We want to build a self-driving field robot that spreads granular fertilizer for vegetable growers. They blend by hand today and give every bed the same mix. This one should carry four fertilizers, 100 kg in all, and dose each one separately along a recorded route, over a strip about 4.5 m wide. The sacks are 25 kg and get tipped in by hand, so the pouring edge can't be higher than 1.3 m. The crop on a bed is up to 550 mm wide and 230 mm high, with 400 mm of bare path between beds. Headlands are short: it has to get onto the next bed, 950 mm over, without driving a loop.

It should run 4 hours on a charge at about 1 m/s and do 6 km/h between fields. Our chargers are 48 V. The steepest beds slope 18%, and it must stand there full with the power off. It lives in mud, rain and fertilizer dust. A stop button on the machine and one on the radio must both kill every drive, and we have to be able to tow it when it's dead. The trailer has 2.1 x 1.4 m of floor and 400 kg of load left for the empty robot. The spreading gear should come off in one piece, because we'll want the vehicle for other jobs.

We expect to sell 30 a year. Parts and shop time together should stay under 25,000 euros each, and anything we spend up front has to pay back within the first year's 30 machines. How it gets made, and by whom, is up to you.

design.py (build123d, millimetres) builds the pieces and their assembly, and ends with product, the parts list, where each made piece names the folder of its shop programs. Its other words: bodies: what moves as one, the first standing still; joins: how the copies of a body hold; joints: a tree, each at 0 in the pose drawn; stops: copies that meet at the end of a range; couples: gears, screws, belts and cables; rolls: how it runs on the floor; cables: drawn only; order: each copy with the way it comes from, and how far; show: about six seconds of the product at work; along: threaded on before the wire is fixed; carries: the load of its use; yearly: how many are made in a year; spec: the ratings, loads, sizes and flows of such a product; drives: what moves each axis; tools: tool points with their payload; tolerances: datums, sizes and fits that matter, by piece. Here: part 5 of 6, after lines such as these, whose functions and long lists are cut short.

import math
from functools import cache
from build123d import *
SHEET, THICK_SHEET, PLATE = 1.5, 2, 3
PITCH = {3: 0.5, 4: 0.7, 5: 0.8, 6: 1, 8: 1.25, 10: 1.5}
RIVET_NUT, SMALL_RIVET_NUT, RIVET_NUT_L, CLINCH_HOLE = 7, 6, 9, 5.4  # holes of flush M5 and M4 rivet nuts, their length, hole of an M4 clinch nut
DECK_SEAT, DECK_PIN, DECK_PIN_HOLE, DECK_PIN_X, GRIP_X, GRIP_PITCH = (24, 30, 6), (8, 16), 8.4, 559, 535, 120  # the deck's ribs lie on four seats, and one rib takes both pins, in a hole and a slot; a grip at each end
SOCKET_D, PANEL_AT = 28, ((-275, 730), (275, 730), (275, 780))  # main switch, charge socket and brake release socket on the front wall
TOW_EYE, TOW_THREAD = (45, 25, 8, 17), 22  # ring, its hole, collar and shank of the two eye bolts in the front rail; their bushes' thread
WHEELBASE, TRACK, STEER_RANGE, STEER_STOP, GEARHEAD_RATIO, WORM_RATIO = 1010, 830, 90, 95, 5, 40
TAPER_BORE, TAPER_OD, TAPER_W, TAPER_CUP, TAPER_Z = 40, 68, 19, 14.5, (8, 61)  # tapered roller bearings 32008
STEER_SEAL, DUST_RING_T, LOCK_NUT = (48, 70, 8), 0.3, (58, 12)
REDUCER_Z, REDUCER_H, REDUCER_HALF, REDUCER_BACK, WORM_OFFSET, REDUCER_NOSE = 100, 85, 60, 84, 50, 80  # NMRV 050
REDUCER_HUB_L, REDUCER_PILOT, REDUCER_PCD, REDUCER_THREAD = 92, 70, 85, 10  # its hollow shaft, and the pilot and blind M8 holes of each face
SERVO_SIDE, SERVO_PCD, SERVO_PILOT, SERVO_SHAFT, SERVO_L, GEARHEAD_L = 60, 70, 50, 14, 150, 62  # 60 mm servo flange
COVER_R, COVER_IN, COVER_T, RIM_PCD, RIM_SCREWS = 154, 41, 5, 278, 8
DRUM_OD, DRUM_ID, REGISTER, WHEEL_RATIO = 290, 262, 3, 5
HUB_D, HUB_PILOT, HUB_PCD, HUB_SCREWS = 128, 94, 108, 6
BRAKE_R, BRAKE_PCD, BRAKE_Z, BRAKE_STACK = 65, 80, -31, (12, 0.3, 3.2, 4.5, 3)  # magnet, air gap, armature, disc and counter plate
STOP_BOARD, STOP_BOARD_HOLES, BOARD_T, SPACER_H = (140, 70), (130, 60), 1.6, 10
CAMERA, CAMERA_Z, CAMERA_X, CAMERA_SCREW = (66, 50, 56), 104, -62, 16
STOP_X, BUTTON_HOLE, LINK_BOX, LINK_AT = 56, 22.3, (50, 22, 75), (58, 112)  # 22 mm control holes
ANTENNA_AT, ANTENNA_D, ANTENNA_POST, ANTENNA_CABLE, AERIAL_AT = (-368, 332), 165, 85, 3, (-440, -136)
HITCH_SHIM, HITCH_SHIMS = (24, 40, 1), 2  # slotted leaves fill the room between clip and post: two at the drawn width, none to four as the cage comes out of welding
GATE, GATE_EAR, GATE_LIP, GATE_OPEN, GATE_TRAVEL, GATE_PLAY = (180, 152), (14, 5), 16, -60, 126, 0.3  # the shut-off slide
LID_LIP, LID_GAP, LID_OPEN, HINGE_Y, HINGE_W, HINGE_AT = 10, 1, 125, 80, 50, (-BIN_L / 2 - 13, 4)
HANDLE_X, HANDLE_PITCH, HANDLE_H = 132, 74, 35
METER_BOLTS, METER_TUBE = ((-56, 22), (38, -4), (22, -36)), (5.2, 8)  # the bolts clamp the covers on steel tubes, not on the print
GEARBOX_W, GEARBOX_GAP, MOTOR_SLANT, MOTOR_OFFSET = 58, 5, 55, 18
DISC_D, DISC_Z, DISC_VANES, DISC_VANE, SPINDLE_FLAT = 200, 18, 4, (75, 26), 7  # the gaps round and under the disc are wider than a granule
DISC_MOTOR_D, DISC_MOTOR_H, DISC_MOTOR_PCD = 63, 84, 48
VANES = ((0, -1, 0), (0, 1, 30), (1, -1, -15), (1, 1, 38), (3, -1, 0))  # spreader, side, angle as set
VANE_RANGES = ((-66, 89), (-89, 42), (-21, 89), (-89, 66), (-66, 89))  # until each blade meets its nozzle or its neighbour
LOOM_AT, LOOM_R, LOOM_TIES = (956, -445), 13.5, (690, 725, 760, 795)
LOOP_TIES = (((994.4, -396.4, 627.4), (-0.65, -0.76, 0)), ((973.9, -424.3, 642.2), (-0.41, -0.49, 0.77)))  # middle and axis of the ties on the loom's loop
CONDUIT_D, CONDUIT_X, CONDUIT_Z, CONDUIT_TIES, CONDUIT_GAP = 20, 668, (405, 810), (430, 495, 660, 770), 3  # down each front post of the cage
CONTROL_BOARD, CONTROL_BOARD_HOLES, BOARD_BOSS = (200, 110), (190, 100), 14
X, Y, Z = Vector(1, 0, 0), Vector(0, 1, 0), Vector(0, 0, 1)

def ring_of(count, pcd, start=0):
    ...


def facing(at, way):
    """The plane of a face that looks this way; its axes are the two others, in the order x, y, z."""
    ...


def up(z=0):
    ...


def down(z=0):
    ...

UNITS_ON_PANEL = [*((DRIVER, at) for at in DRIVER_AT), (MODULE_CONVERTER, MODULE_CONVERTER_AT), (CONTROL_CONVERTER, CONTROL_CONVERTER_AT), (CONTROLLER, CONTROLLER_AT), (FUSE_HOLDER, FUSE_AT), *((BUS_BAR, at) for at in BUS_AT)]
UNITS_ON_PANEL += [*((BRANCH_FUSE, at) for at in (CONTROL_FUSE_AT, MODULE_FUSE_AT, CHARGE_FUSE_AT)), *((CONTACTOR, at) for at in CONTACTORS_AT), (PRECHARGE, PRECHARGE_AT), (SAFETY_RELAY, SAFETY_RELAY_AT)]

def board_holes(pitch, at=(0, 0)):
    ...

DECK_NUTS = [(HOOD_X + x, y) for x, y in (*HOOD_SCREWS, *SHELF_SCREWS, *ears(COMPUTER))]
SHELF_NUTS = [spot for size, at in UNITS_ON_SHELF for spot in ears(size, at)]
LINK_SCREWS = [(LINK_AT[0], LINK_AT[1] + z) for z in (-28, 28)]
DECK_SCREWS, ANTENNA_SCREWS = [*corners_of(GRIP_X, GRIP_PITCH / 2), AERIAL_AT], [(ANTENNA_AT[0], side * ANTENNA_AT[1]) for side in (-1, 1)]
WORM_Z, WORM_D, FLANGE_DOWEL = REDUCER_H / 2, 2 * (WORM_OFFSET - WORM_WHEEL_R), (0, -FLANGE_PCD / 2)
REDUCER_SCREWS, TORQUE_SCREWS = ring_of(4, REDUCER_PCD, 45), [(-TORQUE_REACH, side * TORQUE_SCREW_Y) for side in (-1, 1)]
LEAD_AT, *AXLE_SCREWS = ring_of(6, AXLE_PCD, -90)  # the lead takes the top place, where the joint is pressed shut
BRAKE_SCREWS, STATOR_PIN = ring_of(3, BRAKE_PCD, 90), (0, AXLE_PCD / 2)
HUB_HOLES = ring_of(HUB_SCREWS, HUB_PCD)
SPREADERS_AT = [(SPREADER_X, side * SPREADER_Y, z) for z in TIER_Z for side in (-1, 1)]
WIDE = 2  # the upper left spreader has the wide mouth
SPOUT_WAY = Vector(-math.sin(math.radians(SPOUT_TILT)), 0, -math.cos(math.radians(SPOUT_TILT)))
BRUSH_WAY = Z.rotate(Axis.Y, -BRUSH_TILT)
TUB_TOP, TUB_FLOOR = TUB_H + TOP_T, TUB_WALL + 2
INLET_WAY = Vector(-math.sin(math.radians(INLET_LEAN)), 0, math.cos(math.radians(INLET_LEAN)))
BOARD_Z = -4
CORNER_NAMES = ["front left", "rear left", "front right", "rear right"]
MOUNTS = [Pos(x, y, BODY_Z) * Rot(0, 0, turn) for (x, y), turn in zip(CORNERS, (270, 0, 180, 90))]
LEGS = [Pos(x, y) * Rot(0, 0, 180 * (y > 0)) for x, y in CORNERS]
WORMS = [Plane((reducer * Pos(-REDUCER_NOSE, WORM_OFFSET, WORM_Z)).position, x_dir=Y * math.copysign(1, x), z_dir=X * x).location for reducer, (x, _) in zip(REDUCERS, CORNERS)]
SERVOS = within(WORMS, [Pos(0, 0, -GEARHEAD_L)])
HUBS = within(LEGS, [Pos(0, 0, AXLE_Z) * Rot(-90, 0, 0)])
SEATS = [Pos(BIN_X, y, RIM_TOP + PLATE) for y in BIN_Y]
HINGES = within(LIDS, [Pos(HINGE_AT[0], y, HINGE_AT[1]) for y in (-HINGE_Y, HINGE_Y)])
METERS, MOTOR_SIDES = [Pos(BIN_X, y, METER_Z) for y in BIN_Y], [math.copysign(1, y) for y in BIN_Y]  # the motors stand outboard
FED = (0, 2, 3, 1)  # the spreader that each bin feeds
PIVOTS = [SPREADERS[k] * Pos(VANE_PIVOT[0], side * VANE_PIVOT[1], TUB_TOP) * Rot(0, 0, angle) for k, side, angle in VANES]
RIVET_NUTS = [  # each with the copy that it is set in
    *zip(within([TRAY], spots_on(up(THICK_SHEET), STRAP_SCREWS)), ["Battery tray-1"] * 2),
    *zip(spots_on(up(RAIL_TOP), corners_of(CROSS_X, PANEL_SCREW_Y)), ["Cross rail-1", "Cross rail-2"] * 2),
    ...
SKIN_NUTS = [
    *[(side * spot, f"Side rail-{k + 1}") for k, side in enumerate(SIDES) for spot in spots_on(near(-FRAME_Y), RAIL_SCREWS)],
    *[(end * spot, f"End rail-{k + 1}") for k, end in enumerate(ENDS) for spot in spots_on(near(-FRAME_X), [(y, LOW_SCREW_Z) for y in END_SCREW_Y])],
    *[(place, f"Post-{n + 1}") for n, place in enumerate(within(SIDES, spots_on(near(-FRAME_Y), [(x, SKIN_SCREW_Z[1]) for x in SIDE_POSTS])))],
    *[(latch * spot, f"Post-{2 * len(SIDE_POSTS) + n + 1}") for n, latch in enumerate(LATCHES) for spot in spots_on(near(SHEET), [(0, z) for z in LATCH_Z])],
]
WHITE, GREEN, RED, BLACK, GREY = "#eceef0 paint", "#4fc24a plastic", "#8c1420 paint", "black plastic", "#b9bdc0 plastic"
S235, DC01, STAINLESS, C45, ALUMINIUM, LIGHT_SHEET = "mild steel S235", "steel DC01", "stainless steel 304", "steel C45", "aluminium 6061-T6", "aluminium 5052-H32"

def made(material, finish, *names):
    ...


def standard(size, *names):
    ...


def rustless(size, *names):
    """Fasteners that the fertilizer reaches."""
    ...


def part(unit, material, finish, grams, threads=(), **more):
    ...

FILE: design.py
def tapped(face, spots, d, depth, pitch=None, male=False):
    at, way, (u, v) = face
    return [{"male": male, "d": d, "pitch": pitch or PITCH[d], "from": list(at + u * a + v * b), "to": list(at + u * a + v * b - way * depth)} for a, b in spots]


def stud(d, pitch, z, length):
    return tapped(up(z), [(0, 0)], d, length, pitch, male=True)


def bore_thread(d, pitch, length):
    return tapped(up(length), [(0, 0)], d, length, pitch)


SERVO = "brushless servo motor 48 V 400 W 1.27 N m 3000 rpm with multi-turn absolute encoder, 60 mm flange"
WORM_REDUCER = "worm reducer NMRV 050, 40:1, 85 N m, self-locking, 25 mm hollow shaft, 60 mm servo flange, second worm end"
GEARHEAD = "planetary gearbox 5:1, 16 N m, 60 mm flange"
HUB_MOTOR = "frameless brushless motor 48 V 1000 W 12 N m with Hall encoder"
PLANETARY = "planetary reducer 5:1 with fixed carrier, 150 N m"
BRAKE = "thin spring-applied brake 24 V 20 W 22 N m, closed without power"
TAPER = "tapered roller bearing 32008, 40 x 68 x 19"
ROOT_BEARING, ROTOR_BALLS = "ball bearing 6912-2RS C3, 60 x 85 x 13", "ball bearing 6906-2RS, 30 x 47 x 9"
GEARMOTOR = "DC gear motor 24 V 40 W, worm 60:1, 4 N m, with encoder and suppression"
DISC_MOTOR = "sealed DC motor 24 V 60 W 0.35 N m 1650 rpm with two ball bearings, speed encoder and suppression"
SCANNER, ANTENNA = "16-line lidar scanner 24 V 10 W, Ethernet", "survey GNSS antenna 5 V, 5/8-11"
STOP, START_BUTTON = "emergency stop button 22 mm, latching, two NC contacts 60 V 6 A", "push button 22 mm IP67 24 V 2 A"
HINGE, NOTEBOOK, POINTER, EYE = "weld-on stop hinge 50 mm, 125 degrees", "laptop 15 inch", "computer mouse", "crop camera 24 V 4 W, Ethernet"
HOSE = "PU hose 32 mm bore"
LATCH = "over-centre toggle latch 90 mm with weld-on aluminium keeper"
REDUCER_THREADS = [hole for face in (down(), up(REDUCER_H)) for hole in tapped(face, REDUCER_SCREWS, 8, REDUCER_THREAD)]

pieces = {
    **made(S235, WHITE, "Side rail", "End rail", "Cross rail", "Post", "Hitch post", "Bolt sleeve", "Top side rail", "Top end rail", "Corner plate", "Battery tray", "Hanger foot", "Hanger post", "Hanger bar"),
    **made(S235, WHITE, "Torque post", "Tow bush"),
    **made(S235, WHITE, "Leg arm", "Leg upright", "Head plate", "Axle plate", "Axle gusset", "Cover bar", "Deck seat", "Gantry foot", "Gantry post", "Gantry beam", "Mast foot", "Mast seat", "Hitch clip", "Upper hitch clip"),
    **made(S235, WHITE, "Cage front post", "Cage slant", "Cage runner", "Cage rear post", "Cage cross tube", "Mount post", "Rim side", "Rim front", "Rim rear", "Rim middle"),
    **made(S235, WHITE, "Rim tie", "Rear tie", "Cage gusset", "Post sleeve", "Back post", "Back rail", "Seat plate", "Lower shelf", "Shelf strut", "Bin floor", "Sieve bar", "Hinge bar", "Lid rib"),
    **made(DC01, WHITE, "Floor", "Leg liner", "Battery strap", "Mast", "Camera bracket"),
    **made(LIGHT_SHEET, WHITE, "Side skin", "Front skin", "Rear skin", "Deck", "Leg cover face", "Leg cover cheek", "Leg cover ring"),
    **made(LIGHT_SHEET, WHITE, "Computer hood", "Hood side", "Hood front", "Window frame", "Instrument shelf", "Wall plate", "Antenna pad"),
    **made("aluminium 6063-T6", WHITE, "Deck rib"),
    **made(DC01, WHITE, "Upper shelf", "Bin side", "Bin front", "Bin back", "Bin lid"),
    **made(STAINLESS, "stainless steel", "Side bracket", "Sieve", "Meter cover", "Meter shaft", "Spreader disc", "Disc vane", "Left deflector", "Right deflector"),
    **made(STAINLESS, "stainless steel", "Gate", "Gate guide", "Disc sweeper", "Wear liner", "Meter tube", "Hitch shim"),
    **made(C45, "zinc steel", "Steering shaft"),
    **made("alloy steel 42CrMo4", "zinc steel", "Axle"),
    **made(S235, "zinc steel", "Rotor spacer", "Torque arm"),
    **made(ALUMINIUM, RED, "Wheel cover"),
    **made(ALUMINIUM, "aluminium", "Steering housing", "Wheel drum"),
    **made(ALUMINIUM, "black anodised aluminium", "Outer hub", "Inner hub"),
    **made(LIGHT_SHEET, "aluminium", "Electrics panel"),
    **made("ASA", GREEN, "Spreader tub", "Spreader top", "Wide spreader tub", "Wide spreader top"),
    **made("ASA", "#6f7468 plastic", "Meter housing"),
    **made("acetal (POM)", "white plastic", "Meter roller"),
    **made("acrylic", "clear", "Window"),
    **made("FR4", "green", "Stop board", "Control board"),
    # Screws in or beside ASA and PC have a nylon patch, as thread lock would crack those plastics
    **standard("ISO7380 M4x10", "Skin screw, thread lock", "Side bracket screw, thread lock", "Leg cover screw, thread lock", "Latch screw, thread lock", "Camera screw, thread lock", "Interface box screw, thread lock"),
    **standard("ISO7380 M4x8", "Unit screw, thread lock", "Camera bracket screw, thread lock", "Instrument screw, thread lock", "Hood screw, thread lock"),
    **rustless("ISO7380 M5x8", "Bin screw, thread lock"),
    **rustless("ISO7380 M4x8", "Sieve screw, thread lock"),
    **rustless("ISO7380 M5x12", "Bin foot screw, nylon patch"),
    **standard("ISO7380 M5x10", "Brake screw, thread lock"),
    **rustless("ISO7380 M6x12", "Handle screw, thread lock", "Deck screw, thread lock"),
    **rustless("ISO7380 M6x16", "Antenna screw, thread lock"),
    **standard("ISO7380 M6x14", "Hub screw, thread lock"),
    **standard("ISO7380 M6x16", "Rim screw, thread lock"),
    **standard("ISO4762 M3x8", "Board screw, nylon patch"),
    **rustless("ISO4762 M4x12", "Disc motor screw, nylon patch"),
    **standard("ISO4762 M5x8", "Strap screw, thread lock"),
    **standard("ISO4762 M5x12", "Panel screw, thread lock", "Mast screw, thread lock", "Control box screw, nylon patch"),
    **standard("ISO4762 M5x16", "Gantry screw, thread lock"),
    **standard("ISO4762 M5x80", "Steering motor screw, thread lock"),
    **rustless("ISO4762 M5x16", "Deflector screw"),
    **rustless("ISO4762 M5x20", "Meter screw, nylon patch"),
    **rustless("ISO4762 M5x100", "Meter bolt, nylon patch"),
    **standard("ISO4762 M6x20", "Ring gear screw, thread lock"),
    **standard("ISO4762 M8x12", "Reducer screw, thread lock"),
    **standard("ISO4762 M8x16", "Torque arm screw, thread lock"),
    **standard("ISO4762 M8x20", "Flange screw, thread lock"),
    **standard("ISO4762 M8x25", "Axle screw, thread lock"),
    **standard("ISO4762 M10x16", "Housing screw, thread lock"),
    **standard("ISO4017 M8x45", "Carrier bolt"),
    **standard("ISO4017 M10x65", "Hitch bolt"),
    **standard("ISO4017 M10x70", "Upper hitch bolt"),
    **standard("ISO7040 M8", "Carrier nut"),
    **rustless("ISO7040 M8", "Disc nut"),
    **standard("ISO7040 M10", "Hitch nut"),
    **standard("ISO4035 M20x1.5", "Hub nut, thread lock"),
    **standard("ISO2338 6x16", "Stator dowel"),
    **standard("ISO2338 6x20", "Flange dowel"),
    **standard("ISO2338 8x16", "Deck pin"),
    **standard("CLINCH M4", "Deck nut", "Shelf nut", "Camera bracket nut"),
    "Rim O-ring": {"bought": "ORING 264x2", "material": "rubber NBR"},
    "Hub O-ring": {"bought": "ORING 118x2", "material": "rubber NBR"},
    **rustless("DIN315 M5", "Wing nut"),
    **rustless("TAPPING 4.2x16", "Spreader top screw", "Spreader foot screw"),
    **standard("BEARING 6205", "Wheel bearing inner", "Wheel bearing outer"),  # 6205-2RS with C3 play, for their tight seats
    "Root bearing inner": part(ROOT_BEARING, "steel", "steel", 85),
    "Root bearing outer": part(ROOT_BEARING, "steel", "steel", 105),
    "Rotor bearing inner": part(ROTOR_BALLS, "steel", "steel", 22),
    "Rotor bearing outer": part(ROTOR_BALLS, "steel", "steel", 28),
    "Steering stop pin": part("hardened dowel pin ISO 8734 10 x 36", "stainless steel", "stainless steel", 22),
    "Steering stop lug": part("hardened dowel pin ISO 8734 10 x 24", "stainless steel", "stainless steel", 15),
    "Steering stop buffer": part("polyurethane buffer sleeve 10 x 16 x 20", "TPU", "black rubber", 3),
    "Steering bearing cup": part(TAPER, "steel", "steel", 90),
    "Steering bearing cone": part(TAPER, "steel", "steel", 185),
    "Steering seal": part("shaft seal 48 x 70 x 8", "rubber NBR", "black rubber", 22),
    "Bearing dust ring": part("Nilos ring 32008 XAV", "steel", "zinc steel", 6),
    "Bearing lock nut": part("self-locking bearing nut M40 x 1.5", "steel", "zinc steel", 110, bore_thread(TAPER_BORE, 1.5, LOCK_NUT[1])),
    "Steering key": part("parallel key DIN 6885 A 8 x 7 x 63", "steel", "steel", 27),
    "Planet carrier key": part("parallel key DIN 6885 A 8 x 7 x 40", "steel", "steel", 17),
    "Wheel circlip": part("circlip DIN 472 52 x 2", "spring steel", "blackened steel", 8),
    "Wheel vent": part("screw-in membrane vent M6, IP68, oil-repellent, with its seal", "stainless steel", "stainless steel", 4, stud(6, 1, 0, 8)),
    "Hub sealing washer": part("bonded washer M6, 6.7 x 11 x 1", "stainless steel", "stainless steel", 0.5),
    "Tow eye, thread lock": part("eye bolt DIN 580 M10, 230 kg", "steel", "zinc steel", 100, stud(10, 1.5, 0, TOW_EYE[3])),
    "Axle cable seal": part("sealing bush for a 10 mm cable in a 12 mm bore", "rubber NBR", "black rubber", 2),
    "Hub motor plug": part("keyed in-line plug and socket 60 V 50 A with Hall and brake contacts, IP67, in an adhesive saddle", "PA6", BLACK, 70),  # its crimped contacts pass the cable ways bare, clip in after, and come out again with their tool
    "Deck plug": part("keyed in-line plug and socket 24 V 10 A, 16 poles, in an adhesive saddle", "PA6", BLACK, 70),
    "Steering reducer": part(WORM_REDUCER, "aluminium", "#3f6fa8 paint", 2200, tapped(facing((-REDUCER_NOSE, WORM_OFFSET, WORM_Z), -X), ring_of(4, SERVO_PCD, 45), 5, 12) + REDUCER_THREADS),
    "Steering worm wheel": part(WORM_REDUCER, "phosphor bronze", "brass", 900),
    "Steering worm": part(WORM_REDUCER, "steel", "steel", 550),
    "Steering gearhead": part(GEARHEAD, "aluminium", "aluminium", 520),
    "Gearhead output": part(GEARHEAD, "steel", "steel", 240),
    "Gearhead sun": part(GEARHEAD, "steel", "steel", 90),
    "Steering motor": part(SERVO, "aluminium", "black paint", 1050),
    "Steering motor rotor": part(SERVO, "steel", "steel", 350),
    "Tyre": part("solid herringbone tyre 416 x 104 on 290", "rubber NR", "#2b2622 rubber", 4900),
    "Wheel seal": part("shaft seal 60 x 75 x 8", "rubber NBR", "black rubber", 22),
    "Hub cap": part("sealing cap 45", "rubber NBR", "black rubber", 12),
    "Hub motor stator": part(HUB_MOTOR, "steel", "copper", 1900),
    "Hub motor rotor": part(HUB_MOTOR, "steel", "blackened steel", 1450),
    "Sun gear": part(PLANETARY, "steel", "steel", 220),
    "Planet carrier": part(PLANETARY, "steel", "steel", 1400),
    "Ring gear": part(PLANETARY, "steel", "zinc steel", 1550, tapped(up(COVER_IN), HUB_HOLES, 6, 8)),
    "Brake magnet": part(BRAKE, "steel", "black paint", 1100, tapped(down(BRAKE_Z), BRAKE_SCREWS, 5, 8)),
    "Brake armature": part(BRAKE, "steel", "blackened steel", 250),
    "Brake disc": part(BRAKE, "steel", "#5a4a3a plastic", 110),
    "Battery": part("LiFePO4 battery 48 V 105 Ah with protection board, thermistor and covered terminals", "stainless steel", "stainless steel", 41000),
    "Motor driver": part("two-axis motor driver 48 V, 50 A and 18 A peak, CAN, separate 24 V logic supply", "aluminium", "black paint", 750),
    "Module converter": part("DC converter 48 V to 24 V 1500 W with fused outputs and remote enable", "aluminium", "aluminium", 2100),
    "Control converter": part("DC converter 48 V to 24 V 300 W with input fuse", "aluminium", "aluminium", 520),
    "Motion controller": part("vehicle controller 24 V 5 W, two CAN ports, Ethernet", "aluminium", "dark grey paint", 550),
    "Contactor": part("contactor 48 V 200 A with mirror contact, suppressed coil 24 V 8 W", "PA6", BLACK, 450),
    "Precharge resistor": part("aluminium-clad resistor 10 ohm 100 W with thermal fuse", "aluminium", "brass", 110),
    "Safety relay": part("two-channel safety relay 24 V 3 W with cross-fault and contactor monitoring, contacts 6 A", "PA6", "#f0b428 plastic", 220),
    "Driver fuse block": part("fuse block 80 V 250 A with four 60 A MIDI fuses", "copper", BLACK, 240),
    "Main fuse": part("fuse holder with ANL fuse 80 V 150 A", "PA6", BLACK, 150),
    "Control fuse": part("fuse holder with fuse 80 V 10 A", "PA6", BLACK, 45),
    "Module fuse": part("fuse holder with fuse 80 V 40 A", "PA6", BLACK, 45),
    "Charge fuse": part("fuse holder with fuse 80 V 30 A", "PA6", BLACK, 45),
    "Bus bar": part("insulated bus bar 48 V 250 A, seven studs", "copper", "copper", 220),
    "Board spacer": part("hexagon spacer M3 x 10", "brass", "brass", 2, stud(3, 0.5, 0, 5) + tapped(up(SPACER_H), [(0, 0)], 3, 7)),
    "Main switch": part("battery isolator switch 48 V 200 A, M28", "PA6", "red plastic", 180, stud(SOCKET_D, 1.5, 0, 14)),
    "Charge socket": part("keyed charge socket 60 V 25 A with cap, M28", "PA6", BLACK, 60, stud(SOCKET_D, 1.5, 0, 14)),
    "Brake release socket": part("keyed two-pole socket 24 V 10 A with cap, M28", "PA6", "#f0b428 plastic", 45, stud(SOCKET_D, 1.5, 0, 14)),
    "Module socket": part("keyed socket and plug 60 V 63 A IP67, M28", "PA6", BLACK, 70, stud(SOCKET_D, 1.5, 0, 14)),
    "Socket nut": part("panel nut M28 x 1.5", "PA6", BLACK, 4, bore_thread(SOCKET_D, 1.5, 6)),
    "Rivet nut": part("knurled blind rivet nut M5, flush head", "stainless steel", "stainless steel", 1.3, tapped(up(), [(0, 0)], 5, RIVET_NUT_L)),
    "Skin rivet nut": part("knurled blind rivet nut M4, flush head", "stainless steel", "stainless steel", 1.1, tapped(up(), [(0, 0)], 4, RIVET_NUT_L)),
    "Sealing washer": part("bonded washer M5, 5.7 x 10 x 1", "stainless steel", "stainless steel", 0.4),
    "Meter sleeve": part("flanged compression limiter M5 x 6", "stainless steel", "stainless steel", 1.5),
    "Disc motor sleeve": part("flanged compression limiter M4 x 4", "stainless steel", "stainless steel", 0.9),
    "Strap pad": part("self-adhesive EPDM sponge strip 40 x 6", "foam", "black rubber", 10),
    "Battery buffer": part("self-adhesive cellular rubber strip 18 x 10", "rubber EPDM", "black rubber", 25),
    "Deck boot": part("three-cable sealing boot for a 26 mm hole", "rubber EPDM", "black rubber", 7),
    "Window tape": part("double-sided acrylic foam tape 6 x 1", "foam", "black rubber", 4),
    "Leg grommet": part("cable grommet for a 22 mm hole", "rubber EPDM", "black rubber", 3),
    "Deck gasket": part("self-adhesive EPDM sponge strip 18 x 4.5", "foam", "black rubber", 60),
    "Hood gasket": part("self-adhesive EPDM sponge frame, 1.5 thick", "foam", "black rubber", 8),
    "Hood vent": part("push-in membrane vent IP67 for a 12 mm hole", "rubber EPDM", "black rubber", 2),
    "Gate pad": part("self-adhesive felt strip 10 x 4.5", "felt", "#8a8a86 plastic", 1),
    "Cable tie": part("cable tie 4.8 x 160", "PA6", "white plastic", 1, flexible=True),
    "Conduit": part("split conduit 20, 405 long", "PA6", BLACK, 25, flexible=True),
    "Conduit tie": part("cable tie 4.8 x 100 on an adhesive base", "PA6", "white plastic", 2, flexible=True),
    "Deck handle": part("bridge handle 120 mm, M6", "PA6", BLACK, 45, tapped(down(), [(0, -GRIP_PITCH / 2), (0, GRIP_PITCH / 2)], 6, 14)),
    "Cable grommet": part("membrane grommet for a 26 mm hole", "rubber EPDM", "black rubber", 3),
    "Latch keeper": part(LATCH, "aluminium", WHITE, 3),
    "Toggle latch": part(LATCH, "stainless steel", "stainless steel", 70),
    "Lidar base": part(SCANNER, "aluminium", WHITE, 380, tapped(down(), [(0, 0)], 6.35, 12, 1.27)),
    "Lidar window": part(SCANNER, "PC", "#1f5f96 plastic", 420),
    "Lidar cap": part(SCANNER, "aluminium", WHITE, 120),
    "Lidar plug": part(SCANNER, "PA6", BLACK, 8),
    "Lidar screw, thread lock": part("socket screw 1/4-20 x 1/2", "stainless steel", "stainless steel", 6, stud(6.35, 1.27, 0, 12.7)),
    "Camera": part(EYE, "aluminium", "#e2485e paint", 210, tapped(facing((0, 0, 0), X), [(-CAMERA_SCREW, 0), (CAMERA_SCREW, 0)], 4, 10)),
    "Camera lens": part(EYE, "aluminium", "aluminium", 50),
    "Navigation computer": part("fanless computer 24 V 45 W", "aluminium", "#8d9198 paint", 1900),
    "Satellite receiver": part("two-antenna RTK receiver 24 V 4 W", "aluminium", "#3a2f2b paint", 600),
    "Inertial unit": part("inertial unit 24 V 1 W", "aluminium", "orange paint", 60),
    "Radio": part("correction and remote-stop radio 24 V 3 W with two safety contacts, outside aerial", "aluminium", "black paint", 90),
    "Lidar interface box": part("lidar interface and feed-through box 24 V with four-port Ethernet switch", "aluminium", "#3c3d46 paint", 110, tapped(facing((0, 0, 0), Y), [(0, z - LINK_AT[1]) for _, z in LINK_SCREWS], 4, 10)),
    "Emergency stop switch": part(STOP, "PA6", "#f0b428 plastic", 60, stud(22, 1.5, 0, 14)),

    "Emergency stop button": part(STOP, "PA6", "#e62e50 plastic", 30),
    "Button nut": part("panel nut M22 x 1.5", "PA6", BLACK, 2, bore_thread(22, 1.5, 5)),
    "Antenna post": part("antenna post 5/8-11", "aluminium", "black paint", 230, stud(15.88, 2.309, ANTENNA_POST + 14, 14) + tapped(down(), [(0, 0)], 6, 14)),
    "Antenna base": part(ANTENNA, "aluminium", "#d8dadc paint", 260, tapped(down(), [(0, 0)], 15.88, 18, 2.309)),
    "Antenna bumper": part(ANTENNA, "ASA", "#3a4048 plastic", 120),
    "Antenna dome": part(ANTENNA, "ASA", "white plastic", 70),
    "Antenna plug": part(ANTENNA, "PA6", BLACK, 8),
    "Radio aerial": part("stub aerial on a tapped foot", "aluminium", "black paint", 30, tapped(down(), [(0, 0)], 6, 14)),
    "Laptop": part(NOTEBOOK, "ABS", "#34343c plastic", 1900, prop=True),
    "Laptop screen": part(NOTEBOOK, "glass", "#b4bdd6 plastic", 200, prop=True),
    "Mouse pad": part("mouse pad", "rubber", "#2f5546 rubber", 50, prop=True),
    "Mouse": part(POINTER, "ABS", "#23909c plastic", 60, prop=True),
    "Mouse shell": part(POINTER, "ABS", "white plastic", 20, prop=True),
    "Laptop supply": part("laptop adapter 24 V to 19 V 65 W", "ABS", BLACK, 220, prop=True),
    "Hinge leaf": part(HINGE, "steel", WHITE, 32),
    "Hinge flap": part(HINGE, "steel", WHITE, 26),
    "Lid handle": part("bridge handle 74 mm, M6", "PA6", BLACK, 30, tapped(down(), [(0, -HANDLE_PITCH / 2), (0, HANDLE_PITCH / 2)], 6, 14)),
    "Meter bush": part("flanged polymer bush 10 x 12 x 4", "acetal (POM)", "#d9c98a plastic", 1),
    "Meter brush": part("block brush 30 x 24 x 75, trimmed hollow to 60", "PA6", BLACK, 30),
    "Meter gearbox": part(GEARMOTOR, "aluminium", "aluminium", 380, [hole for side in (-Y, Y) for hole in tapped(facing(side * (GEARBOX_W / 2 + GEARBOX_GAP), side), METER_BOLTS, 5, 16)]),
    "Meter worm wheel": part(GEARMOTOR, "phosphor bronze", "brass", 130),
    "Meter motor": part(GEARMOTOR, "steel", "black paint", 650),
    "Meter encoder": part(GEARMOTOR, "aluminium", "#8a7a72 paint", 170),
    "Encoder cap": part(GEARMOTOR, "PA6", BLACK, 25),
    "Short hose": part(HOSE + ", 175 long", "TPU", "#a3a7a0 plastic", 35, flexible=True),
    "Left hose": part(HOSE + ", 465 long", "TPU", "#a3a7a0 plastic", 92, flexible=True),
    "Right hose": part(HOSE + ", 465 long", "TPU", "#a3a7a0 plastic", 92, flexible=True),
    "Hose clip": part("worm-drive hose clip 25 to 40", "stainless steel", "stainless steel", 14),
    "Disc motor": part(DISC_MOTOR, "steel", "black paint", 700, tapped(down(), ring_of(4, DISC_MOTOR_PCD, 45), 4, 9)),
    "Disc motor shaft": part(DISC_MOTOR, "stainless steel", "steel", 320, stud(8, 1.25, DISC_Z + THICK_SHEET - TUB_TOP, THICK_SHEET + 10.5)),
    "Control box": part("enclosure IP66 270 x 178 x 100 with vent", "PC", GREY, 520, tapped(facing((BOARD_BOSS, 0, 0), X), board_holes(CONTROL_BOARD_HOLES, (0, BOARD_Z)), 3, 9)),  # ordered with its holes
    "Control box lid": part("enclosure lid 270 x 178 x 45 with gasket and catches", "PC", GREY, 340),
    "Start switch": part(START_BUTTON, "PA6", "#c8cccc plastic", 25, stud(22, 1.5, 0, 14)),
    "Start button": part(START_BUTTON, "PA6", "#1e8250 plastic", 2),
    "Cable gland": part("cable gland M25 with an insert for five 5 mm cables", "PA6", BLACK, 18, stud(25, 1.5, 0, 10)),
    "Gland nut": part("panel nut M25 x 1.5", "PA6", BLACK, 3, bore_thread(25, 1.5, 5)),
}


# What moves as one


def one(name, number=1):
    return f"{name}-{number}"


def first(count, *names):
    return [one(name, n + 1) for name in names for n in range(count)]


def of(k, *names, per=1):
    """The copies that belong to corner, bin or spreader k."""
    return [one(name, k * per + n + 1) for name in names for n in range(per)]


def along(place, way):
    return [round(v, 5) + 0 for v in (place * Pos(Vector(way))).position - place.position]


FOUR = range(4)
SPREADER_NAMES = ["lower left", "lower right", "upper left", "upper right"]
TUBS = [one("Wide spreader tub") if k == WIDE else one("Spreader tub", k + (k < WIDE)) for k in FOUR]
TOPS = [name.replace("tub", "top") for name in TUBS]
HOSES = [one("Left hose"), *first(2, "Short hose"), one("Right hose")]
DEFLECTORS = [one("Left deflector" if side < 0 else "Right deflector", sum(v[1] == side for v in VANES[: n + 1])) for n, (_, side, _) in enumerate(VANES)]

bodies = {"frame": ["Side rail-1"]}
for k, corner in enumerate(CORNER_NAMES):
    bodies[f"{corner} leg"] = [
        *of(k, "Steering shaft", "Bearing dust ring", "Bearing lock nut", "Steering key", "Steering worm wheel", "Leg arm", "Leg upright", "Head plate", "Axle plate", "Leg liner", "Leg cover face", "Leg cover ring"),
        *of(k, "Axle", "Hub nut, thread lock", "Hub motor stator", "Planet carrier", "Brake magnet", "Brake armature", "Root bearing inner", "Wheel bearing inner"),
        *of(k, "Stator dowel", "Flange dowel", "Planet carrier key", "Axle cable seal", "Hub motor plug"),
        *of(k, "Steering bearing cone", "Steering stop lug", "Leg cover cheek", "Leg grommet", "Axle gusset", "Rotor bearing inner", "Rotor spacer", per=2),
        *of(k, "Cover bar", "Brake screw, thread lock", per=3),
        *of(k, "Axle screw, thread lock", per=len(AXLE_SCREWS)),
        *of(k, "Flange screw, thread lock", "Leg cover screw, thread lock", per=6),
    ]
    bodies[f"{corner} wheel"] = [
        *of(k, "Tyre", "Wheel drum", "Outer hub", "Inner hub", "Wheel seal", "Hub cap", "Ring gear", "Root bearing outer", "Wheel bearing outer", "Wheel circlip", "Wheel vent"),
        *of(k, "Wheel cover", "Rim O-ring", "Hub O-ring", per=2),
        *of(k, "Ring gear screw, thread lock", "Hub sealing washer", "Hub screw, thread lock", per=HUB_SCREWS),
        *of(k, "Rim screw, thread lock", per=2 * RIM_SCREWS),
    ]
    bodies[f"{corner} hub rotor"] = of(k, "Hub motor rotor", "Sun gear", "Brake disc") + of(k, "Rotor bearing outer", per=2)
    bodies[f"{corner} steering worm"] = of(k, "Steering worm", "Gearhead output")
    bodies[f"{corner} steering rotor"] = of(k, "Steering motor rotor", "Gearhead sun")
    bodies[f"meter {k + 1} roller"] = of(k, "Meter shaft", "Meter worm wheel") + of(k, "Meter roller", per=2)
    bodies[f"{SPREADER_NAMES[k]} disc"] = of(k, "Disc motor shaft", "Spreader disc", "Disc nut") + of(k, "Disc vane", per=DISC_VANES) + of(k, "Disc sweeper", per=2)
    bodies[f"gate {k + 1}"] = of(k, "Gate")
    bodies[f"lid {k + 1}"] = of(k, "Bin lid", "Lid handle") + of(k, "Hinge flap", "Lid rib", "Handle screw, thread lock", per=2)

bodies |= {f"deflector {n + 1}": [name] for n, name in enumerate(DEFLECTORS)}

# Each brake acts on the hub motor's rotor: 22 N m x 5 = 110 N m at the wheel, more than the drive's peak. The rear pair alone gives 1060 N, and the laden robot needs 770 N on 18%
# The drivers give 100 N m at most, so the rear pair pushes with 960 N; the laden robot's nose lifts at about 1400 N
# Steering: 1.27 N m x 200 x 0.38 = 96 N m lasting; the drivers' 18 A hold the peak to the reducer's 170 N m; the zero is found again at a stop
joints, couples, drives, stops = [], [], [], []
for k, corner in enumerate(CORNER_NAMES):
    hub, disc = list(HUBS[k].position), f"{SPREADER_NAMES[k]} disc"
    joints += [
        {"name": f"{corner} steering", "type": "hinge", "on": "frame", "moves": f"{corner} leg", "at": list(MOUNTS[k].position), "axis": [0, 0, 1], "range": [-STEER_RANGE, STEER_RANGE]},
        {"name": f"{corner} steering rotor", "type": "hinge", "on": "frame", "moves": f"{corner} steering rotor", "at": list(SERVOS[k].position), "axis": along(SERVOS[k], Z)},
        {"name": f"{corner} steering worm", "type": "hinge", "on": "frame", "moves": f"{corner} steering worm", "at": list(WORMS[k].position), "axis": along(WORMS[k], Z)},
        {"name": f"{corner} wheel", "type": "hinge", "on": f"{corner} leg", "moves": f"{corner} wheel", "at": hub, "axis": [0, -1, 0]},
        {"name": f"{corner} hub rotor", "type": "hinge", "on": f"{corner} leg", "moves": f"{corner} hub rotor", "at": hub, "axis": [0, -1, 0]},
        {"name": f"meter {k + 1}", "type": "hinge", "on": "frame", "moves": f"meter {k + 1} roller", "at": list(METERS[k].position), "axis": [0, -1, 0]},
        {"name": f"gate {k + 1}", "type": "slide", "on": "frame", "moves": f"gate {k + 1}", "at": list(SEATS[k].position), "axis": [1, 0, 0], "range": [0, GATE_TRAVEL], "holds_by": of(k, "Gate pad", "Gate")},
        {"name": disc, "type": "hinge", "on": "frame", "moves": disc, "at": list(SPREADERS_AT[k]), "axis": [0, 0, 1]},
        {"name": f"lid {k + 1}", "type": "hinge", "on": "frame", "moves": f"lid {k + 1}", "at": list(HINGES[2 * k].position), "axis": [0, -1, 0], "range": [0, LID_OPEN], "holds_by": "hand"},
    ]
    couples += [
        {"follows": f"{corner} steering worm", "drive": f"{corner} steering", "ratio": WORM_RATIO, "between": of(k, "Steering worm", "Steering worm wheel"), "unit": True},
        {"follows": f"{corner} steering rotor", "drive": f"{corner} steering worm", "ratio": GEARHEAD_RATIO, "between": of(k, "Gearhead sun", "Gearhead output"), "unit": True},
        {"follows": f"{corner} hub rotor", "drive": f"{corner} wheel", "ratio": -WHEEL_RATIO, "between": of(k, "Sun gear", "Ring gear"), "unit": True},
    ]
    drives += [
        {"joint": f"{corner} steering", "by": of(k, "Steering motor", "Steering motor rotor"), "rated": 85, "peak": 170, "speed": 90, "brake": False},
        {"joint": f"{corner} wheel", "by": of(k, "Hub motor stator", "Hub motor rotor"), "rated": 55, "peak": 100, "speed": 460, "brake": True},
        {"joint": f"meter {k + 1}", "by": of(k, "Meter gearbox", "Meter worm wheel"), "rated": 4, "peak": 10, "speed": 300, "brake": False},
        {"joint": disc, "by": of(k, "Disc motor", "Disc motor shaft"), "rated": 0.35, "peak": 1, "speed": 9000, "brake": False},
    ]
    stops += [
        {"joint": f"lid {k + 1}", "at": 0, "between": [one("Bin lid", k + 1), one("Bin back", k + 1)]},
        {"joint": f"lid {k + 1}", "at": LID_OPEN, "between": [one("Hinge flap", 2 * k + 1), one("Hinge leaf", 2 * k + 1)]},
        *[{"joint": f"gate {k + 1}", "at": end, "between": of(k, "Gate", "Gate guide")} for end in (0, GATE_TRAVEL)],
    ]
for n, (pivot, (_, _, angle), ends) in enumerate(zip(PIVOTS, VANES, VANE_RANGES)):
    name, clamp = f"deflector {n + 1}", [one("Wing nut", n + 1), DEFLECTORS[n]]
    joints.append({"name": name, "type": "hinge", "on": "frame", "moves": name, "at": list(pivot.position), "axis": [0, 0, 1], "range": [end - angle for end in ends], "holds_by": clamp})


# Joins; all welds are MAG on tube and plate, and TIG on sheet and stainless


def joined(kind, these, those):
    return [[a, b, kind] for a in these for b in those]


def paired(kind, these, those):
    return [[a, b, kind] for a, b in zip(these, those)]


joins = [
    *joined("weld", first(2, "Side rail"), first(2, "End rail", "Cross rail")),
    *joined("weld", first(2, "Top side rail"), first(2, "Top end rail")),
    *joined("weld", first(2, "Hitch post"), ["End rail-2", "Top end rail-2"]),
    *joined("weld", ["Battery tray-1"], ["End rail-1", "Cross rail-1"]),
    *joined("weld", ["Floor-1"], first(2, "Side rail", "End rail", "Cross rail")),
    *joined("weld", first(2, "Deck rib") + first(4, "Latch keeper"), ["Deck-1"]),
    *joined("press", first(len(DECK_NUTS), "Deck nut"), ["Deck-1"]),
    *joined("press", first(len(SHELF_NUTS), "Shelf nut"), ["Instrument shelf-1"]),
    *joined("press", first(4, "Camera bracket nut"), ["Camera bracket-1"]),
    *[[one(name, n + 1), host, "crimp"] for name, nuts in (("Rivet nut", RIVET_NUTS), ("Skin rivet nut", SKIN_NUTS)) for n, (_, host) in enumerate(nuts)],
    *joined("weld", ["Mast foot-1", "Mast seat-1"], ["Mast-1"]),
    *joined("glue", first(2, "Battery buffer"), ["Battery tray-1"]),
    *joined("weld", first(2, "Rim tie"), ["Rim front-1", "Rim middle-1"]),
    *joined("weld", first(2, "Rear tie"), ["Rim middle-1", "Rim rear-1", "Seat plate-1"]),
    *paired("weld", first(4, "Deck seat"), ["Top end rail-1"] * 2 + ["Top end rail-2"] * 2),
    *paired("glue", first(2, "Deck pin"), first(4, "Deck seat")[1:3]),
    *joined("glue", first(4, "Gate pad"), ["Rim middle-1"]),
    ["Deck plug-1", "Floor-1", "glue"],
    ["Hood gasket-1", "Deck-1", "glue"],
    *paired("weld", first(4, "Bolt sleeve"), ["End rail-2", "Hitch post-1", "End rail-2", "Hitch post-2"]),
    *joined("weld", first(2, "Tow bush"), ["End rail-1"]),
    ["Strap pad-1", "Battery strap-1", "glue"],
    *joined("glue", ["Deck gasket-1"], first(2, "Top side rail", "Top end rail")),
    *paired("weld", first(2, "Gantry foot"), first(2, "Gantry post")),
    *joined("weld", ["Gantry beam-1"], first(2, "Gantry post")),
    *joined("weld", ["Computer hood-1", "Hood side-1"], ["Hood front-1", "Window frame-1"]),
    ["Hood side-1", "Computer hood-1", "weld"],
    *joined("glue", ["Window tape-1"], ["Window-1", "Window frame-1"]),
    *joined("rests", ["Laptop-1", "Mouse pad-1"], ["Deck-1"]),
    *joined("rests", ["Mouse-1", "Laptop supply-1"], ["Mouse pad-1"]),
    *joined("weld", first(2, "Cage runner"), first(2, "Cage cross tube")),
    *joined("weld", first(2, "Rim side"), ["Rim front-1", "Rim rear-1", "Rim middle-1"]),
    *joined("weld", ["Rim front-1"], first(2, "Cage front post", "Mount post")),
    *joined("weld", ["Rim rear-1", "Upper shelf-1"], first(2, "Cage rear post")),
    *joined("weld", ["Back rail-1"], first(2, "Back post")),
    *paired("weld", first(2, "Back post"), first(2, "Rim side")),
    *joined("weld", ["Seat plate-1"], ["Rim middle-1", "Rim rear-1"]),
    *joined("weld", ["Lower shelf-1"], first(2, "Cage cross tube")),
    *joined("weld", ["Shelf strut-1"], ["Lower shelf-1", "Upper shelf-1"]),
    ["Control box lid-1", "Control box-1", "snap"],  # the lid swings on its upper clips when the catches are opened
]
for k in range(2):
    cage = of(k, "Mount post", "Cage front post", "Cage slant", "Cage runner", "Cage rear post")
    joins += paired("weld", cage, cage[1:]) + joined("weld", of(k, "Post sleeve", per=2), cage[:1])
    joins += joined("weld", of(k, "Cage gusset", per=2), of(k, "Cage front post", "Rim tie", "Rear tie"))
    joins += joined("weld", of(k, "Post", per=4), of(k, "Side rail", "Top side rail"))
    joins += joined("weld", of(k + 4, "Post", per=2), of(k, "End rail", "Top end rail"))
    joins += joined("weld", of(k, "Hanger bar"), of(k, "Hanger post", per=2))
    ties = of(k, "Conduit tie", per=len(CONDUIT_TIES))
    joins += joined("glue", ties, of(k, "Cage front post")) + joined("tie", ties, of(k, "Conduit"))
for k in FOUR:
    bars, walls = of(k, "Cover bar", per=3), of(k, "Bin front", "Bin back")
    joins += [
        *joined("weld", of(k, "Corner plate"), [one("Side rail", k // 2 + 1), one("End rail", k % 2 + 1)]),
        *joined("weld", of(k, "Hanger foot"), [one("Side rail", k % 2 + 1), one("Hanger post", k + 1)]),
        *joined("press", of(k, "Steering bearing cup", per=2) + of(k, "Steering seal"), of(k, "Steering housing")),
        *joined("glue", of(k, "Steering stop pin"), of(k, "Steering housing")),
        *joined("press", of(k, "Steering stop buffer"), of(k, "Steering stop pin")),
        *joined("glue", of(k, "Steering stop lug", per=2), of(k, "Head plate")),
        *joined("press", of(k, "Flange dowel"), of(k, "Head plate")),
        *joined("weld", of(k, "Torque post"), of(k, "Corner plate")),
        *joined("weld", of(k, "Leg arm"), of(k, "Leg upright", "Head plate")),
        *joined("weld", of(k, "Leg upright"), of(k, "Axle plate") + bars[1:]),
        *joined("weld", of(k, "Axle gusset", per=2), of(k, "Axle plate", "Leg upright")),
        *joined("glue", of(k, "Hub motor plug"), of(k, "Leg upright")),
        *joined("press", of(k, "Axle cable seal", "Stator dowel"), of(k, "Axle")),
        *joined("weld", of(k, "Leg liner"), of(k, "Axle plate", "Head plate") + bars[:1]),
        *joined("weld", of(k, "Leg cover face"), of(k, "Leg cover cheek", per=2) + of(k, "Leg cover ring")),
        # Both outer rings go into their bare, primed seats with high-temperature retaining compound, which keeps them from creeping in the warm aluminium
        *joined("press", of(k, "Root bearing outer", "Wheel seal"), of(k, "Outer hub")),
        *joined("press", of(k, "Wheel bearing outer", "Hub cap"), of(k, "Inner hub")),
        *joined("snap", of(k, "Wheel circlip"), of(k, "Inner hub")),
        *joined("press", of(k, "Tyre"), of(k, "Wheel drum")),
        *joined("press", of(k, "Rotor bearing outer", per=2), of(k, "Hub motor rotor")),
        *joined("weld", of(k, "Bin side", per=2), walls),
        *joined("weld", of(k, "Bin floor"), walls + of(k, "Bin side", per=2)),
        *joined("weld", of(k, "Sieve bar", per=2), of(k, "Bin side", per=2)),
        *joined("weld", of(k, "Hinge leaf", per=2), walls[:1]),
        *joined("weld", of(k, "Hinge bar"), walls[:1] + of(k, "Bin side", per=2)),
        *joined("weld", of(k, "Hinge flap", "Lid rib", per=2), of(k, "Bin lid")),
        *paired("press", of(k, "Meter bush", per=2), of(k, "Meter cover", per=2)),
        *joined("glue", of(k, "Meter brush"), of(k, "Meter housing")),
        *joined("glue", of(k, "Wear liner"), [TUBS[k]]),
        *joined("weld", of(k, "Disc vane", per=DISC_VANES) + of(k, "Disc sweeper", per=2), of(k, "Spreader disc")),
        *joined("press", [HOSES[k]], [one("Meter housing", k + 1), TOPS[FED[k]]]),
        *joined("clamp", [HOSES[k]], of(k, "Hose clip", per=2)),
    ]


# Order of assembly


def put(names, way=None, travel=60, **more):
    names = [names] if isinstance(names, str) else names
    return {"put": names, **({"from": [round(v, 5) + 0 for v in way], "travel": travel} if way is not None else {}), **more}


def group(name, steps, way, travel):
    return [{"group": name, "steps": steps}, put("@" + name, way, travel)]


def rivet_nuts_in(*hosts):
    return [one("Rivet nut", n + 1) for n, (_, host) in enumerate(RIVET_NUTS) if host.startswith(hosts)]


def either_side(names, way, travel):
    """The first half of the copies comes from against the way, the second half from along it."""
    return [put(names[: len(names) // 2], -Vector(way), travel), put(names[len(names) // 2 :], way, travel)]


def steering_housing_steps(k):
    lower, upper = zip(of(k, "Steering bearing cup", per=2), of(k, "Steering bearing cone", per=2))
    return [put(of(k, "Steering housing")), put(list(lower), -Z, 40), put(of(k, "Steering seal", "Steering stop pin"), -Z, 40), put(of(k, "Steering stop buffer"), -Z, 25), put(list(upper), Z, 50)]


def wheel_steps(k):
    """Motor, brake and gears are built on the axle in the open, where the lead is drawn through its straight hole; all pressing is done on the bench."""
    inboard, keyed = Vector(along(HUBS[k], Z)), Vector(along(HUBS[k], Y))
    covers, spacers, screws = of(k, "Wheel cover", per=2), of(k, "Rotor spacer", per=2), of(k, "Rim screw, thread lock", per=2 * RIM_SCREWS)
    rim_rings, hub_rings = of(k, "Rim O-ring", per=2), of(k, "Hub O-ring", per=2)
    bearings = [list(rings) for rings in zip(of(k, "Rotor bearing inner", per=2), of(k, "Rotor bearing outer", per=2))]
    stator = [put(of(k, "Hub motor stator")), put(of(k, "Brake magnet", "Brake armature", "Brake disc"), inboard, 30), put(of(k, "Brake screw, thread lock", per=3), -inboard, 30)]
    rotor = [put(of(k, "Hub motor rotor")), put(bearings[0], -inboard, 20), put(spacers[0], inboard, 35), put(bearings[1], inboard, 20)]
    outer = [
        put(covers[0]),
        *group(f"outer hub {k + 1}", [put(of(k, "Outer hub")), put(hub_rings[0], inboard, 15)], -inboard, 20),
        put(of(k, "Hub screw, thread lock", per=HUB_SCREWS), inboard, 25),
        put(of(k, "Root bearing inner", "Root bearing outer"), inboard, 35),
        put(of(k, "Wheel seal"), -inboard, 20),
        put(rim_rings[0], inboard, 15),
        put(of(k, "Wheel drum"), inboard, 20),
        put(screws[:RIM_SCREWS], -inboard, 50),
        put(of(k, "Tyre"), inboard, 110),
    ]
    inner = [
        put(of(k, "Inner hub")),
        put(of(k, "Wheel bearing inner", "Wheel bearing outer"), -inboard, 55),
        put(of(k, "Wheel circlip"), -inboard, 40),
        put(of(k, "Wheel vent"), inboard, 55),
        put(hub_rings[1], -inboard, 20),
        put(covers[1], -inboard, 20),
        put(rim_rings[1], -inboard, 15),
        put(of(k, "Ring gear"), -inboard, 20),
        put(of(k, "Hub sealing washer", per=HUB_SCREWS), inboard, 65),
        put(of(k, "Ring gear screw, thread lock", per=HUB_SCREWS), inboard, 65),
    ]
    return [
        put(of(k, "Axle")),
        put(of(k, "Stator dowel"), inboard, 160),
        *group(f"stator {k + 1}", stator, inboard, 160),
        *group(f"rotor {k + 1}", rotor, inboard, 140),
        put(of(k, "Sun gear"), inboard, 110),
        put(spacers[1], inboard, 100),
        put(of(k, "Planet carrier key"), keyed, 110),
        put(of(k, "Planet carrier"), inboard, 95),
        *group(f"outer cover {k + 1}", outer, -inboard, 170),
        *group(f"inner cover {k + 1}", inner, inboard, 95),
        put(screws[RIM_SCREWS:], inboard, 70),
        put(of(k, "Hub nut, thread lock"), inboard, 25),
        put(of(k, "Hub cap"), inboard, 25),
    ]


def leg_steps(k):
    inboard, across, bars = Vector(along(LEGS[k], Y)), Vector(along(LEGS[k], X)), of(k, "Cover bar", per=3)
    cover = [put(of(k, "Leg cover face")), *either_side(of(k, "Leg cover cheek", per=2), across, 40), put(of(k, "Leg cover ring"), inboard, 250)]
    return [
        put(of(k, "Leg upright")),
        put(of(k, "Leg arm"), inboard, 60),
        put(of(k, "Head plate"), Z, 20),
        put(of(k, "Axle plate") + bars[1:], inboard, 200),
        put(of(k, "Axle gusset", per=2), -inboard, 60),
        *group(f"liner {k + 1}", [put(of(k, "Leg liner")), put(bars[0], across, 150)], inboard, 170),
        *[put(grommet, way, 40) for grommet, way in zip(of(k, "Leg grommet", per=2), (Z, -inboard))],
        put(of(k, "Flange dowel") + of(k, "Steering stop lug", per=2), Z, 40),
        put(of(k, "Steering shaft"), Z, 30),
        put(of(k, "Flange screw, thread lock", per=6), Z, 230),
        *group(f"wheel {k + 1}", wheel_steps(k), inboard, 190),
        put(of(k, "Axle screw, thread lock", per=len(AXLE_SCREWS)), -inboard, 70),
        put(of(k, "Axle cable seal", "Hub motor plug"), -inboard, 70),
        *group(f"leg cover {k + 1}", cover, -inboard, 260),
        *either_side(of(k, "Leg cover screw, thread lock", per=6), across, 160),
    ]


def steering_drive_steps(k):
    tail = -Vector(along(SERVOS[k], Z))
    return [
        put(of(k, "Steering reducer", "Steering worm wheel", "Steering worm")),
        put(of(k, "Torque arm"), -Z, 20),
        put(of(k, "Reducer screw, thread lock", per=4), -Z, 30),
        put(of(k, "Steering gearhead", "Gearhead output", "Gearhead sun"), tail, 50),
        put(of(k, "Steering motor", "Steering motor rotor"), tail, 50),
        put(of(k, "Steering motor screw, thread lock", per=4), tail, 230),
    ]


def bin_steps(k):
    walls = [put(of(k, "Bin front"), -X, 30), put(of(k, "Bin back"), X, 30), *either_side(of(k, "Bin side", per=2), Y, 70)]
    return [put(of(k, "Bin floor")), *walls, put(of(k, "Sieve bar", per=2) + of(k, "Hinge bar"), Z, 250), put(rivet_nuts_in(one("Bin floor", k + 1)), -Z, 20)]


def meter_steps(k):
    side, covers, bushes = MOTOR_SIDES[k], of(k, "Meter cover", per=2), of(k, "Meter bush", per=2)
    steps = [put(of(k, "Meter housing")), put(one("Hose clip", 2 * k + 1), SPOUT_WAY, 40), put(of(k, "Meter brush"), path=[list(BRUSH_WAY * -30), [0, 150 * side, 0]])]
    steps += [put(of(k, "Meter tube", per=3), Y * side, 150)]
    steps += group(f"roller {k + 1}", [put(of(k, "Meter shaft")), *[put(roller, Y * side, 130) for roller in of(k, "Meter roller", per=2)]], Y * side, 160)
    for n, way in enumerate((-Y, Y)):
        steps += group(f"meter cover {2 * k + n + 1}", [put(covers[n]), put(bushes[n], way, 10)], way, 80)
    return [
        {"group": f"meter {k + 1}", "steps": steps},
        put(f"@meter {k + 1}", path=[[0, 0, -25], [250, 0, 0]]),
        *[put(of(k, name, per=4), path=[[0, 0, -40], [250, 0, 0]]) for name in ("Meter sleeve", "Meter screw, nylon patch")],
        put(of(k, "Meter gearbox", "Meter worm wheel", "Meter motor", "Meter encoder", "Encoder cap"), path=[[0, 45 * side, 0], [0, 0, -40], [0, -30 * side, 0], [330, 0, 0]]),
        put(of(k, "Meter bolt, nylon patch", per=3), path=[[0, -106 * side, 0], [0, 0, -135], [0, -100 * side, 0], [250, 0, 0]] if k in (0, 3) else [[0, -106 * side, 0], [250, 0, 0]]),
    ]


def spreader_steps(k):
    disc = [put(of(k, "Spreader disc")), put(of(k, "Disc vane", per=DISC_VANES), Z, 30), put(of(k, "Disc sweeper", per=2), -Z, 20)]
    vanes = [n for n, vane in enumerate(VANES) if vane[0] == k]
    steps = [put(TOPS[k]), put(of(k, "Disc motor", "Disc motor shaft"), Z, 130), *[put(of(k, name, per=4), -Z, 70) for name in ("Disc motor sleeve", "Disc motor screw, nylon patch")]]
    if vanes:
        steps += [put([one("Deflector screw", n + 1) for n in vanes], -Z, 80), put([DEFLECTORS[n] for n in vanes], Z, 160), put([one("Wing nut", n + 1) for n in vanes], Z, 100)]
    return steps + [*group(f"disc {k + 1}", disc, -Z, 60), put(of(k, "Disc nut"), -Z, 25), *group(f"tub {k + 1}", [put(TUBS[k]), put(of(k, "Wear liner"), Z, 70)], -Z, 80), put(of(k, "Spreader top screw", per=4), Z, 110), put(one("Hose clip", 2 * FED.index(k) + 2), INLET_WAY, 80)]


deck_steps = [
    put("Deck-1"),
    *[step for k in range(2) for step in group(f"deck rib {k + 1}", [put(of(k, "Deck rib")), put(rivet_nuts_in(one("Deck rib", k + 1)), Z, 20)], -Z, 30)],
    *either_side(first(4, "Latch keeper"), X, 20),
    put(first(len(DECK_NUTS), "Deck nut"), -Z, 30),
    put("Deck boot-1", Z, 20),
    put(first(2, "Deck handle", "Antenna pad") + ["Radio aerial-1", "Hood gasket-1"], Z, 40),
    put(first(2, "Antenna post"), Z, 40),
    put(first(len(DECK_SCREWS), "Deck screw, thread lock") + first(2, "Antenna screw, thread lock"), -Z, 40),
    *group("gantry", [put("Gantry beam-1"), put(first(2, "Gantry post"), -Z, 30), put(first(2, "Gantry foot"), -Z, 20), put(rivet_nuts_in("Gantry beam"), Z, 20)], Z, 30),
    put(first(4, "Sealing washer"), Z, 270),
    put(first(4, "Gantry screw, thread lock"), Z, 270),
    put("Navigation computer-1", Z, 280),
    put(first(2, "Instrument screw, thread lock"), Z, 280),
    *group("shelf", [put("Instrument shelf-1"), put(first(len(SHELF_NUTS), "Shelf nut"), -Z, 110)], Z, 280),
    put(["Satellite receiver-1", "Inertial unit-1", "Radio-1"], Z, 180),
    put(first(10, "Instrument screw, thread lock")[2:], Z, 280),
    *group("hood", [
        put("Computer hood-1"),
        put("Hood side-1", Y, 30),
        put("Hood front-1", -X, 20),
        put("Hood vent-1", -X, 20),
        put("Window frame-1", X, 20),
        *[put(name, path=[[-20, 0, 0], [0, 0, -250]]) for name in ("Window tape-1", "Window-1")],
        put("Cable grommet-1", Y, 40),
        put("Lidar interface box-1", -Y, 40),
        put(first(2, "Interface box screw, thread lock"), path=[[0, 30, 0], [0, 0, -170]]),
        put(["Emergency stop switch-1", "Emergency stop button-1"], Z, 60),
        put("Button nut-1", -Z, 250),
    ], Z, 280),
    put(first(4, "Hood screw, thread lock"), Z, 320),
    *group("mast", [put("Mast-1"), put("Mast foot-1", -Z, 20), put("Mast seat-1", Z, 20)], Z, 30),
    put(first(2, "Mast screw, thread lock"), path=[[0, 0, 20], [-80, 0, 0]]),
    put(["Lidar base-1", "Lidar window-1", "Lidar cap-1", "Lidar plug-1"], Z, 20),
    put("Lidar screw, thread lock-1", path=[[0, 0, -25], [-100, 0, 0]]),
    *group("camera", [
        put("Camera bracket-1"),
        *[put(of(k, "Camera bracket nut", per=2), path=[[0, y, 0], [30, 0, 0]]) for k, y in enumerate((10, -10))],
        put(["Camera-1", "Camera lens-1"], -X, 20),
        put(first(2, "Camera screw, thread lock"), X, 60),
    ], -X, 90),
    *either_side(first(4, "Camera bracket screw, thread lock"), Y, 20),
]

carrier_steps = [put("Rim front-1"), *either_side(first(2, "Rim side"), Y, 30), put("Rim middle-1", Z, 30), put("Rim rear-1", X, 30), put(first(2, "Rim tie", "Rear tie"), Z, 30)]
for k, name in enumerate(("left", "right")):
    side_frame = [put(of(k, "Cage front post")), put(of(k, "Mount post"), -X, 30), put(of(k, "Cage slant"), Y, 40), put(of(k, "Cage runner"), Y, 40), put(of(k, "Cage rear post"), Y, 40)]
    carrier_steps += group(f"{name} cage side", [*side_frame, put(of(k, "Post sleeve", per=2), Y, 40), put(of(k, "Cage gusset", per=2), X, 20)], -Z, 40)
carrier_steps += [
    put(first(2, "Cage cross tube"), -Z, 40),
    put("Lower shelf-1", path=[[0, 0, 10], [260, 0, 0]]),
    put("Shelf strut-1", X, 230),
    put("Upper shelf-1", X, 280),
    put("Seat plate-1", Z, 20),
    put(first(2, "Back post"), Z, 30),
    put("Back rail-1", Z, 30),
    put(rivet_nuts_in("Rim rear", "Cage rear post", "Back rail"), X, 20),
]

# The shop welds each lid's hinges on, and coats bin and lid together
module_steps = [*carrier_steps, put(first(4, "Gate pad", "Gate guide"), Z, 220), put(first(4, "Gate"), path=[[0, 0, 30], [-200, 0, 0]])]
for k in FOUR:
    module_steps += group(f"bin {k + 1}", bin_steps(k), Z, 330)
module_steps += [put(first(4, "Bin screw, thread lock"), path=[[20, 0, 0], [0, 0, 140]]), put(first(8, "Bin foot screw, nylon patch"), path=[[0, 0, -40], [130, 0, 0]])]
module_steps += [put(first(4, "Sieve"), path=[[3, 0, 0], [0, 0, 300]]), put(first(8, "Sieve screw, thread lock"), Z, 250)]
for k in FOUR:
    lid = [put(of(k, "Bin lid")), put(of(k, "Lid rib", per=2), -Z, 30), put(of(k, "Lid handle"), Z, 20), put(of(k, "Handle screw, thread lock", per=2), -Z, 30)]
    module_steps += group(f"lid {k + 1}", lid, Z, 30) + [put([one(half, 2 * k + n) for half in ("Hinge leaf", "Hinge flap")], -X, 60) for n in (1, 2)]
for k in (0, 3, 1, 2):
    module_steps += meter_steps(k)
for k in (2, 3, 1, 0):
    module_steps += [{"group": f"spreader {k + 1}", "steps": spreader_steps(k)}, put(f"@spreader {k + 1}", path=[[0, 3, 0]] * (k == WIDE) + [[320, 0, 0]])]
    module_steps += [put(of(k, "Spreader foot screw", per=4), -Z, 30)]
module_steps += [put(HOSES, in_place="threaded")]
module_steps += [
    *group("control box", [
        put("Control box-1"),
        put(first(2, "Cable gland") + ["Module socket-3"], -Z, 30),
        put(first(2, "Gland nut") + ["Socket nut-6"], path=[[0, 0, 25], [70, 0, 0]]),
        put(["Start switch-1", "Start button-1"], -Y, 50),
        put("Button nut-2", path=[[0, 35, 0], [60, 0, 0]]),
    ], X, 60),
    put(first(7, "Sealing washer")[4:], X, 120),
    put(first(3, "Control box screw, nylon patch"), X, 120),
    put("Control board-1", path=[[20, 0, 0], [0, 0, 20], [90, 0, 0]]),
    put(of(1, "Board screw, nylon patch", per=4), X, 110),
    put("Control box lid-1", X, 40),
    put(first(len(LOOM_TIES + LOOP_TIES), "Cable tie"), in_place="tied"),
    put(first(2 * len(CONDUIT_TIES), "Conduit tie"), in_place="tied"),
    put(first(2, "Conduit"), in_place="threaded"),
]

order = [
    put("Side rail-1"),
    put(first(2, "End rail", "Cross rail"), Z, 50),
    put("Side rail-2", Y, 30),
    put(first(4, "Corner plate"), -Z, 20),
    put(first(4, "Torque post"), Z, 50),
    put("Battery tray-1", Z, 50),
    put(first(12, "Post") + first(2, "Hitch post"), Z, 30),
    put(first(2, "Top side rail"), Z, 30),
    put(first(2, "Top end rail"), Z, 40),
    put(first(4, "Deck seat"), Z, 40),
    put("Floor-1", -Z, 30),
    put(first(4, "Hanger foot"), -Z, 30),
    put(first(4, "Hanger post"), -Z, 30),
    put(first(2, "Hanger bar"), -Z, 40),
    put(first(4, "Bolt sleeve"), X, 60),
    put(first(2, "Tow bush"), -X, 60),
    put(rivet_nuts_in("Battery tray", "Cross rail"), Z, 200),
    *[put([one("Skin rivet nut", n + 1) for n, (place, _) in enumerate(SKIN_NUTS) if along(place, Z) == list(way)], way, 20) for way in (-Y, Y, -X, X)],
    put(first(2, "Module socket"), -Z, 130),
    put(first(5, "Socket nut")[3:], Z, 210),
    put(first(2, "Battery buffer", "Deck pin") + ["Deck plug-1"], Z, 200),
]
for k in FOUR:
    order += [
        *group(f"steering housing {k + 1}", steering_housing_steps(k), -Z, 220),
        put(of(k, "Housing screw, thread lock", per=4), -Z, 130),
        *group(f"leg {k + 1}", leg_steps(k), -Z, 300),
        put(of(k, "Bearing dust ring"), Z, 140),
        put(of(k, "Bearing lock nut"), Z, 140),
        put(of(k, "Steering key"), path=[list(Vector(along(LEGS[k], Y)) * 15), [0, 0, 110]]),
        *group(f"steering drive {k + 1}", steering_drive_steps(k), Z, 130),
        put(of(k, "Torque arm screw, thread lock", per=2), Z, 130),
    ]
order += [
    put("Electrics panel-1", Z, 170),
    put(first(4, "Panel screw, thread lock") + first(4, "Board spacer"), Z, 170),
    put(first(4, "Motor driver") + first(2, "Contactor") + first(1, "Module converter", "Control converter", "Motion controller", "Stop board"), Z, 170),
    put(first(1, "Bus bar", "Driver fuse block", "Main fuse", "Control fuse", "Module fuse", "Charge fuse", "Precharge resistor", "Safety relay"), Z, 170),
    put(first(2 * len(UNITS_ON_PANEL), "Unit screw, thread lock") + first(4, "Board screw, nylon patch"), Z, 170),
    *group("front wall", [put("Front skin-1"), put(["Main switch-1", "Charge socket-1", "Brake release socket-1"], -X, 60), put(first(3, "Socket nut"), X, 60)], -X, 80),
    put(first(2, "Tow eye, thread lock"), -X, 130),
    put("Rear skin-1", X, 60),
    put(first(2, "Wall plate"), X, 60),
    *either_side(first(2, "Side skin"), Y, 130),
    *either_side(first(16, "Skin screw, thread lock"), Y, 130),
    *either_side(first(24, "Skin screw, thread lock")[16:], X, 130),
    *either_side(first(2, "Side bracket"), Y, 130),
    *either_side(first(4, "Side bracket screw, thread lock"), Y, 130),
    put(first(2, "Hitch clip", "Upper hitch clip"), X, 130),
    put(first(2, "Hitch bolt", "Upper hitch bolt"), X, 190),
    put(first(4, "Hitch nut"), -X, 25),
    put("Battery-1", Z, 200),
    *group("strap", [put("Battery strap-1"), put("Strap pad-1", -Z, 180)], Z, 200),
    put(first(2, "Strap screw, thread lock"), Z, 200),
    put("Deck gasket-1", Z, 20),
    *group("deck", deck_steps, Z, 40),
    *either_side(first(4, "Toggle latch"), X, 130),
    *either_side(first(8, "Latch screw, thread lock"), X, 130),
    *group("spreading module", module_steps, X, 130),
    *either_side(first(4, "Carrier bolt"), Y, 60),
    *[put(of(2 * n + k, "Hitch shim", per=2), path=[[0, 0, 45], [0, 20 * side, 0]]) for n in range(HITCH_SHIMS) for k, side in enumerate((-1, 1))],
    *either_side(first(4, "Carrier nut"), -Y, 25),
    put("Mouse pad-1", Z, 100),
    *[put(of(k, "Antenna base", "Antenna bumper", "Antenna dome", "Antenna plug"), Z, 40) for k in range(2)],
    put(["Laptop-1", "Laptop screen-1"], Z, 100),
    put(["Mouse-1", "Mouse shell-1"], Z, 100),
    put("Laptop supply-1", Z, 100),
]


# Cables

PLUS, MINUS, SHEATH, DATA = "red rubber", "black rubber", "black rubber", "dark grey rubber"


def stop_at(point, way, body="frame"):
    return [body, [round(v, 1) + 0 for v in point], [round(v, 3) + 0 for v in way.normalized()]]
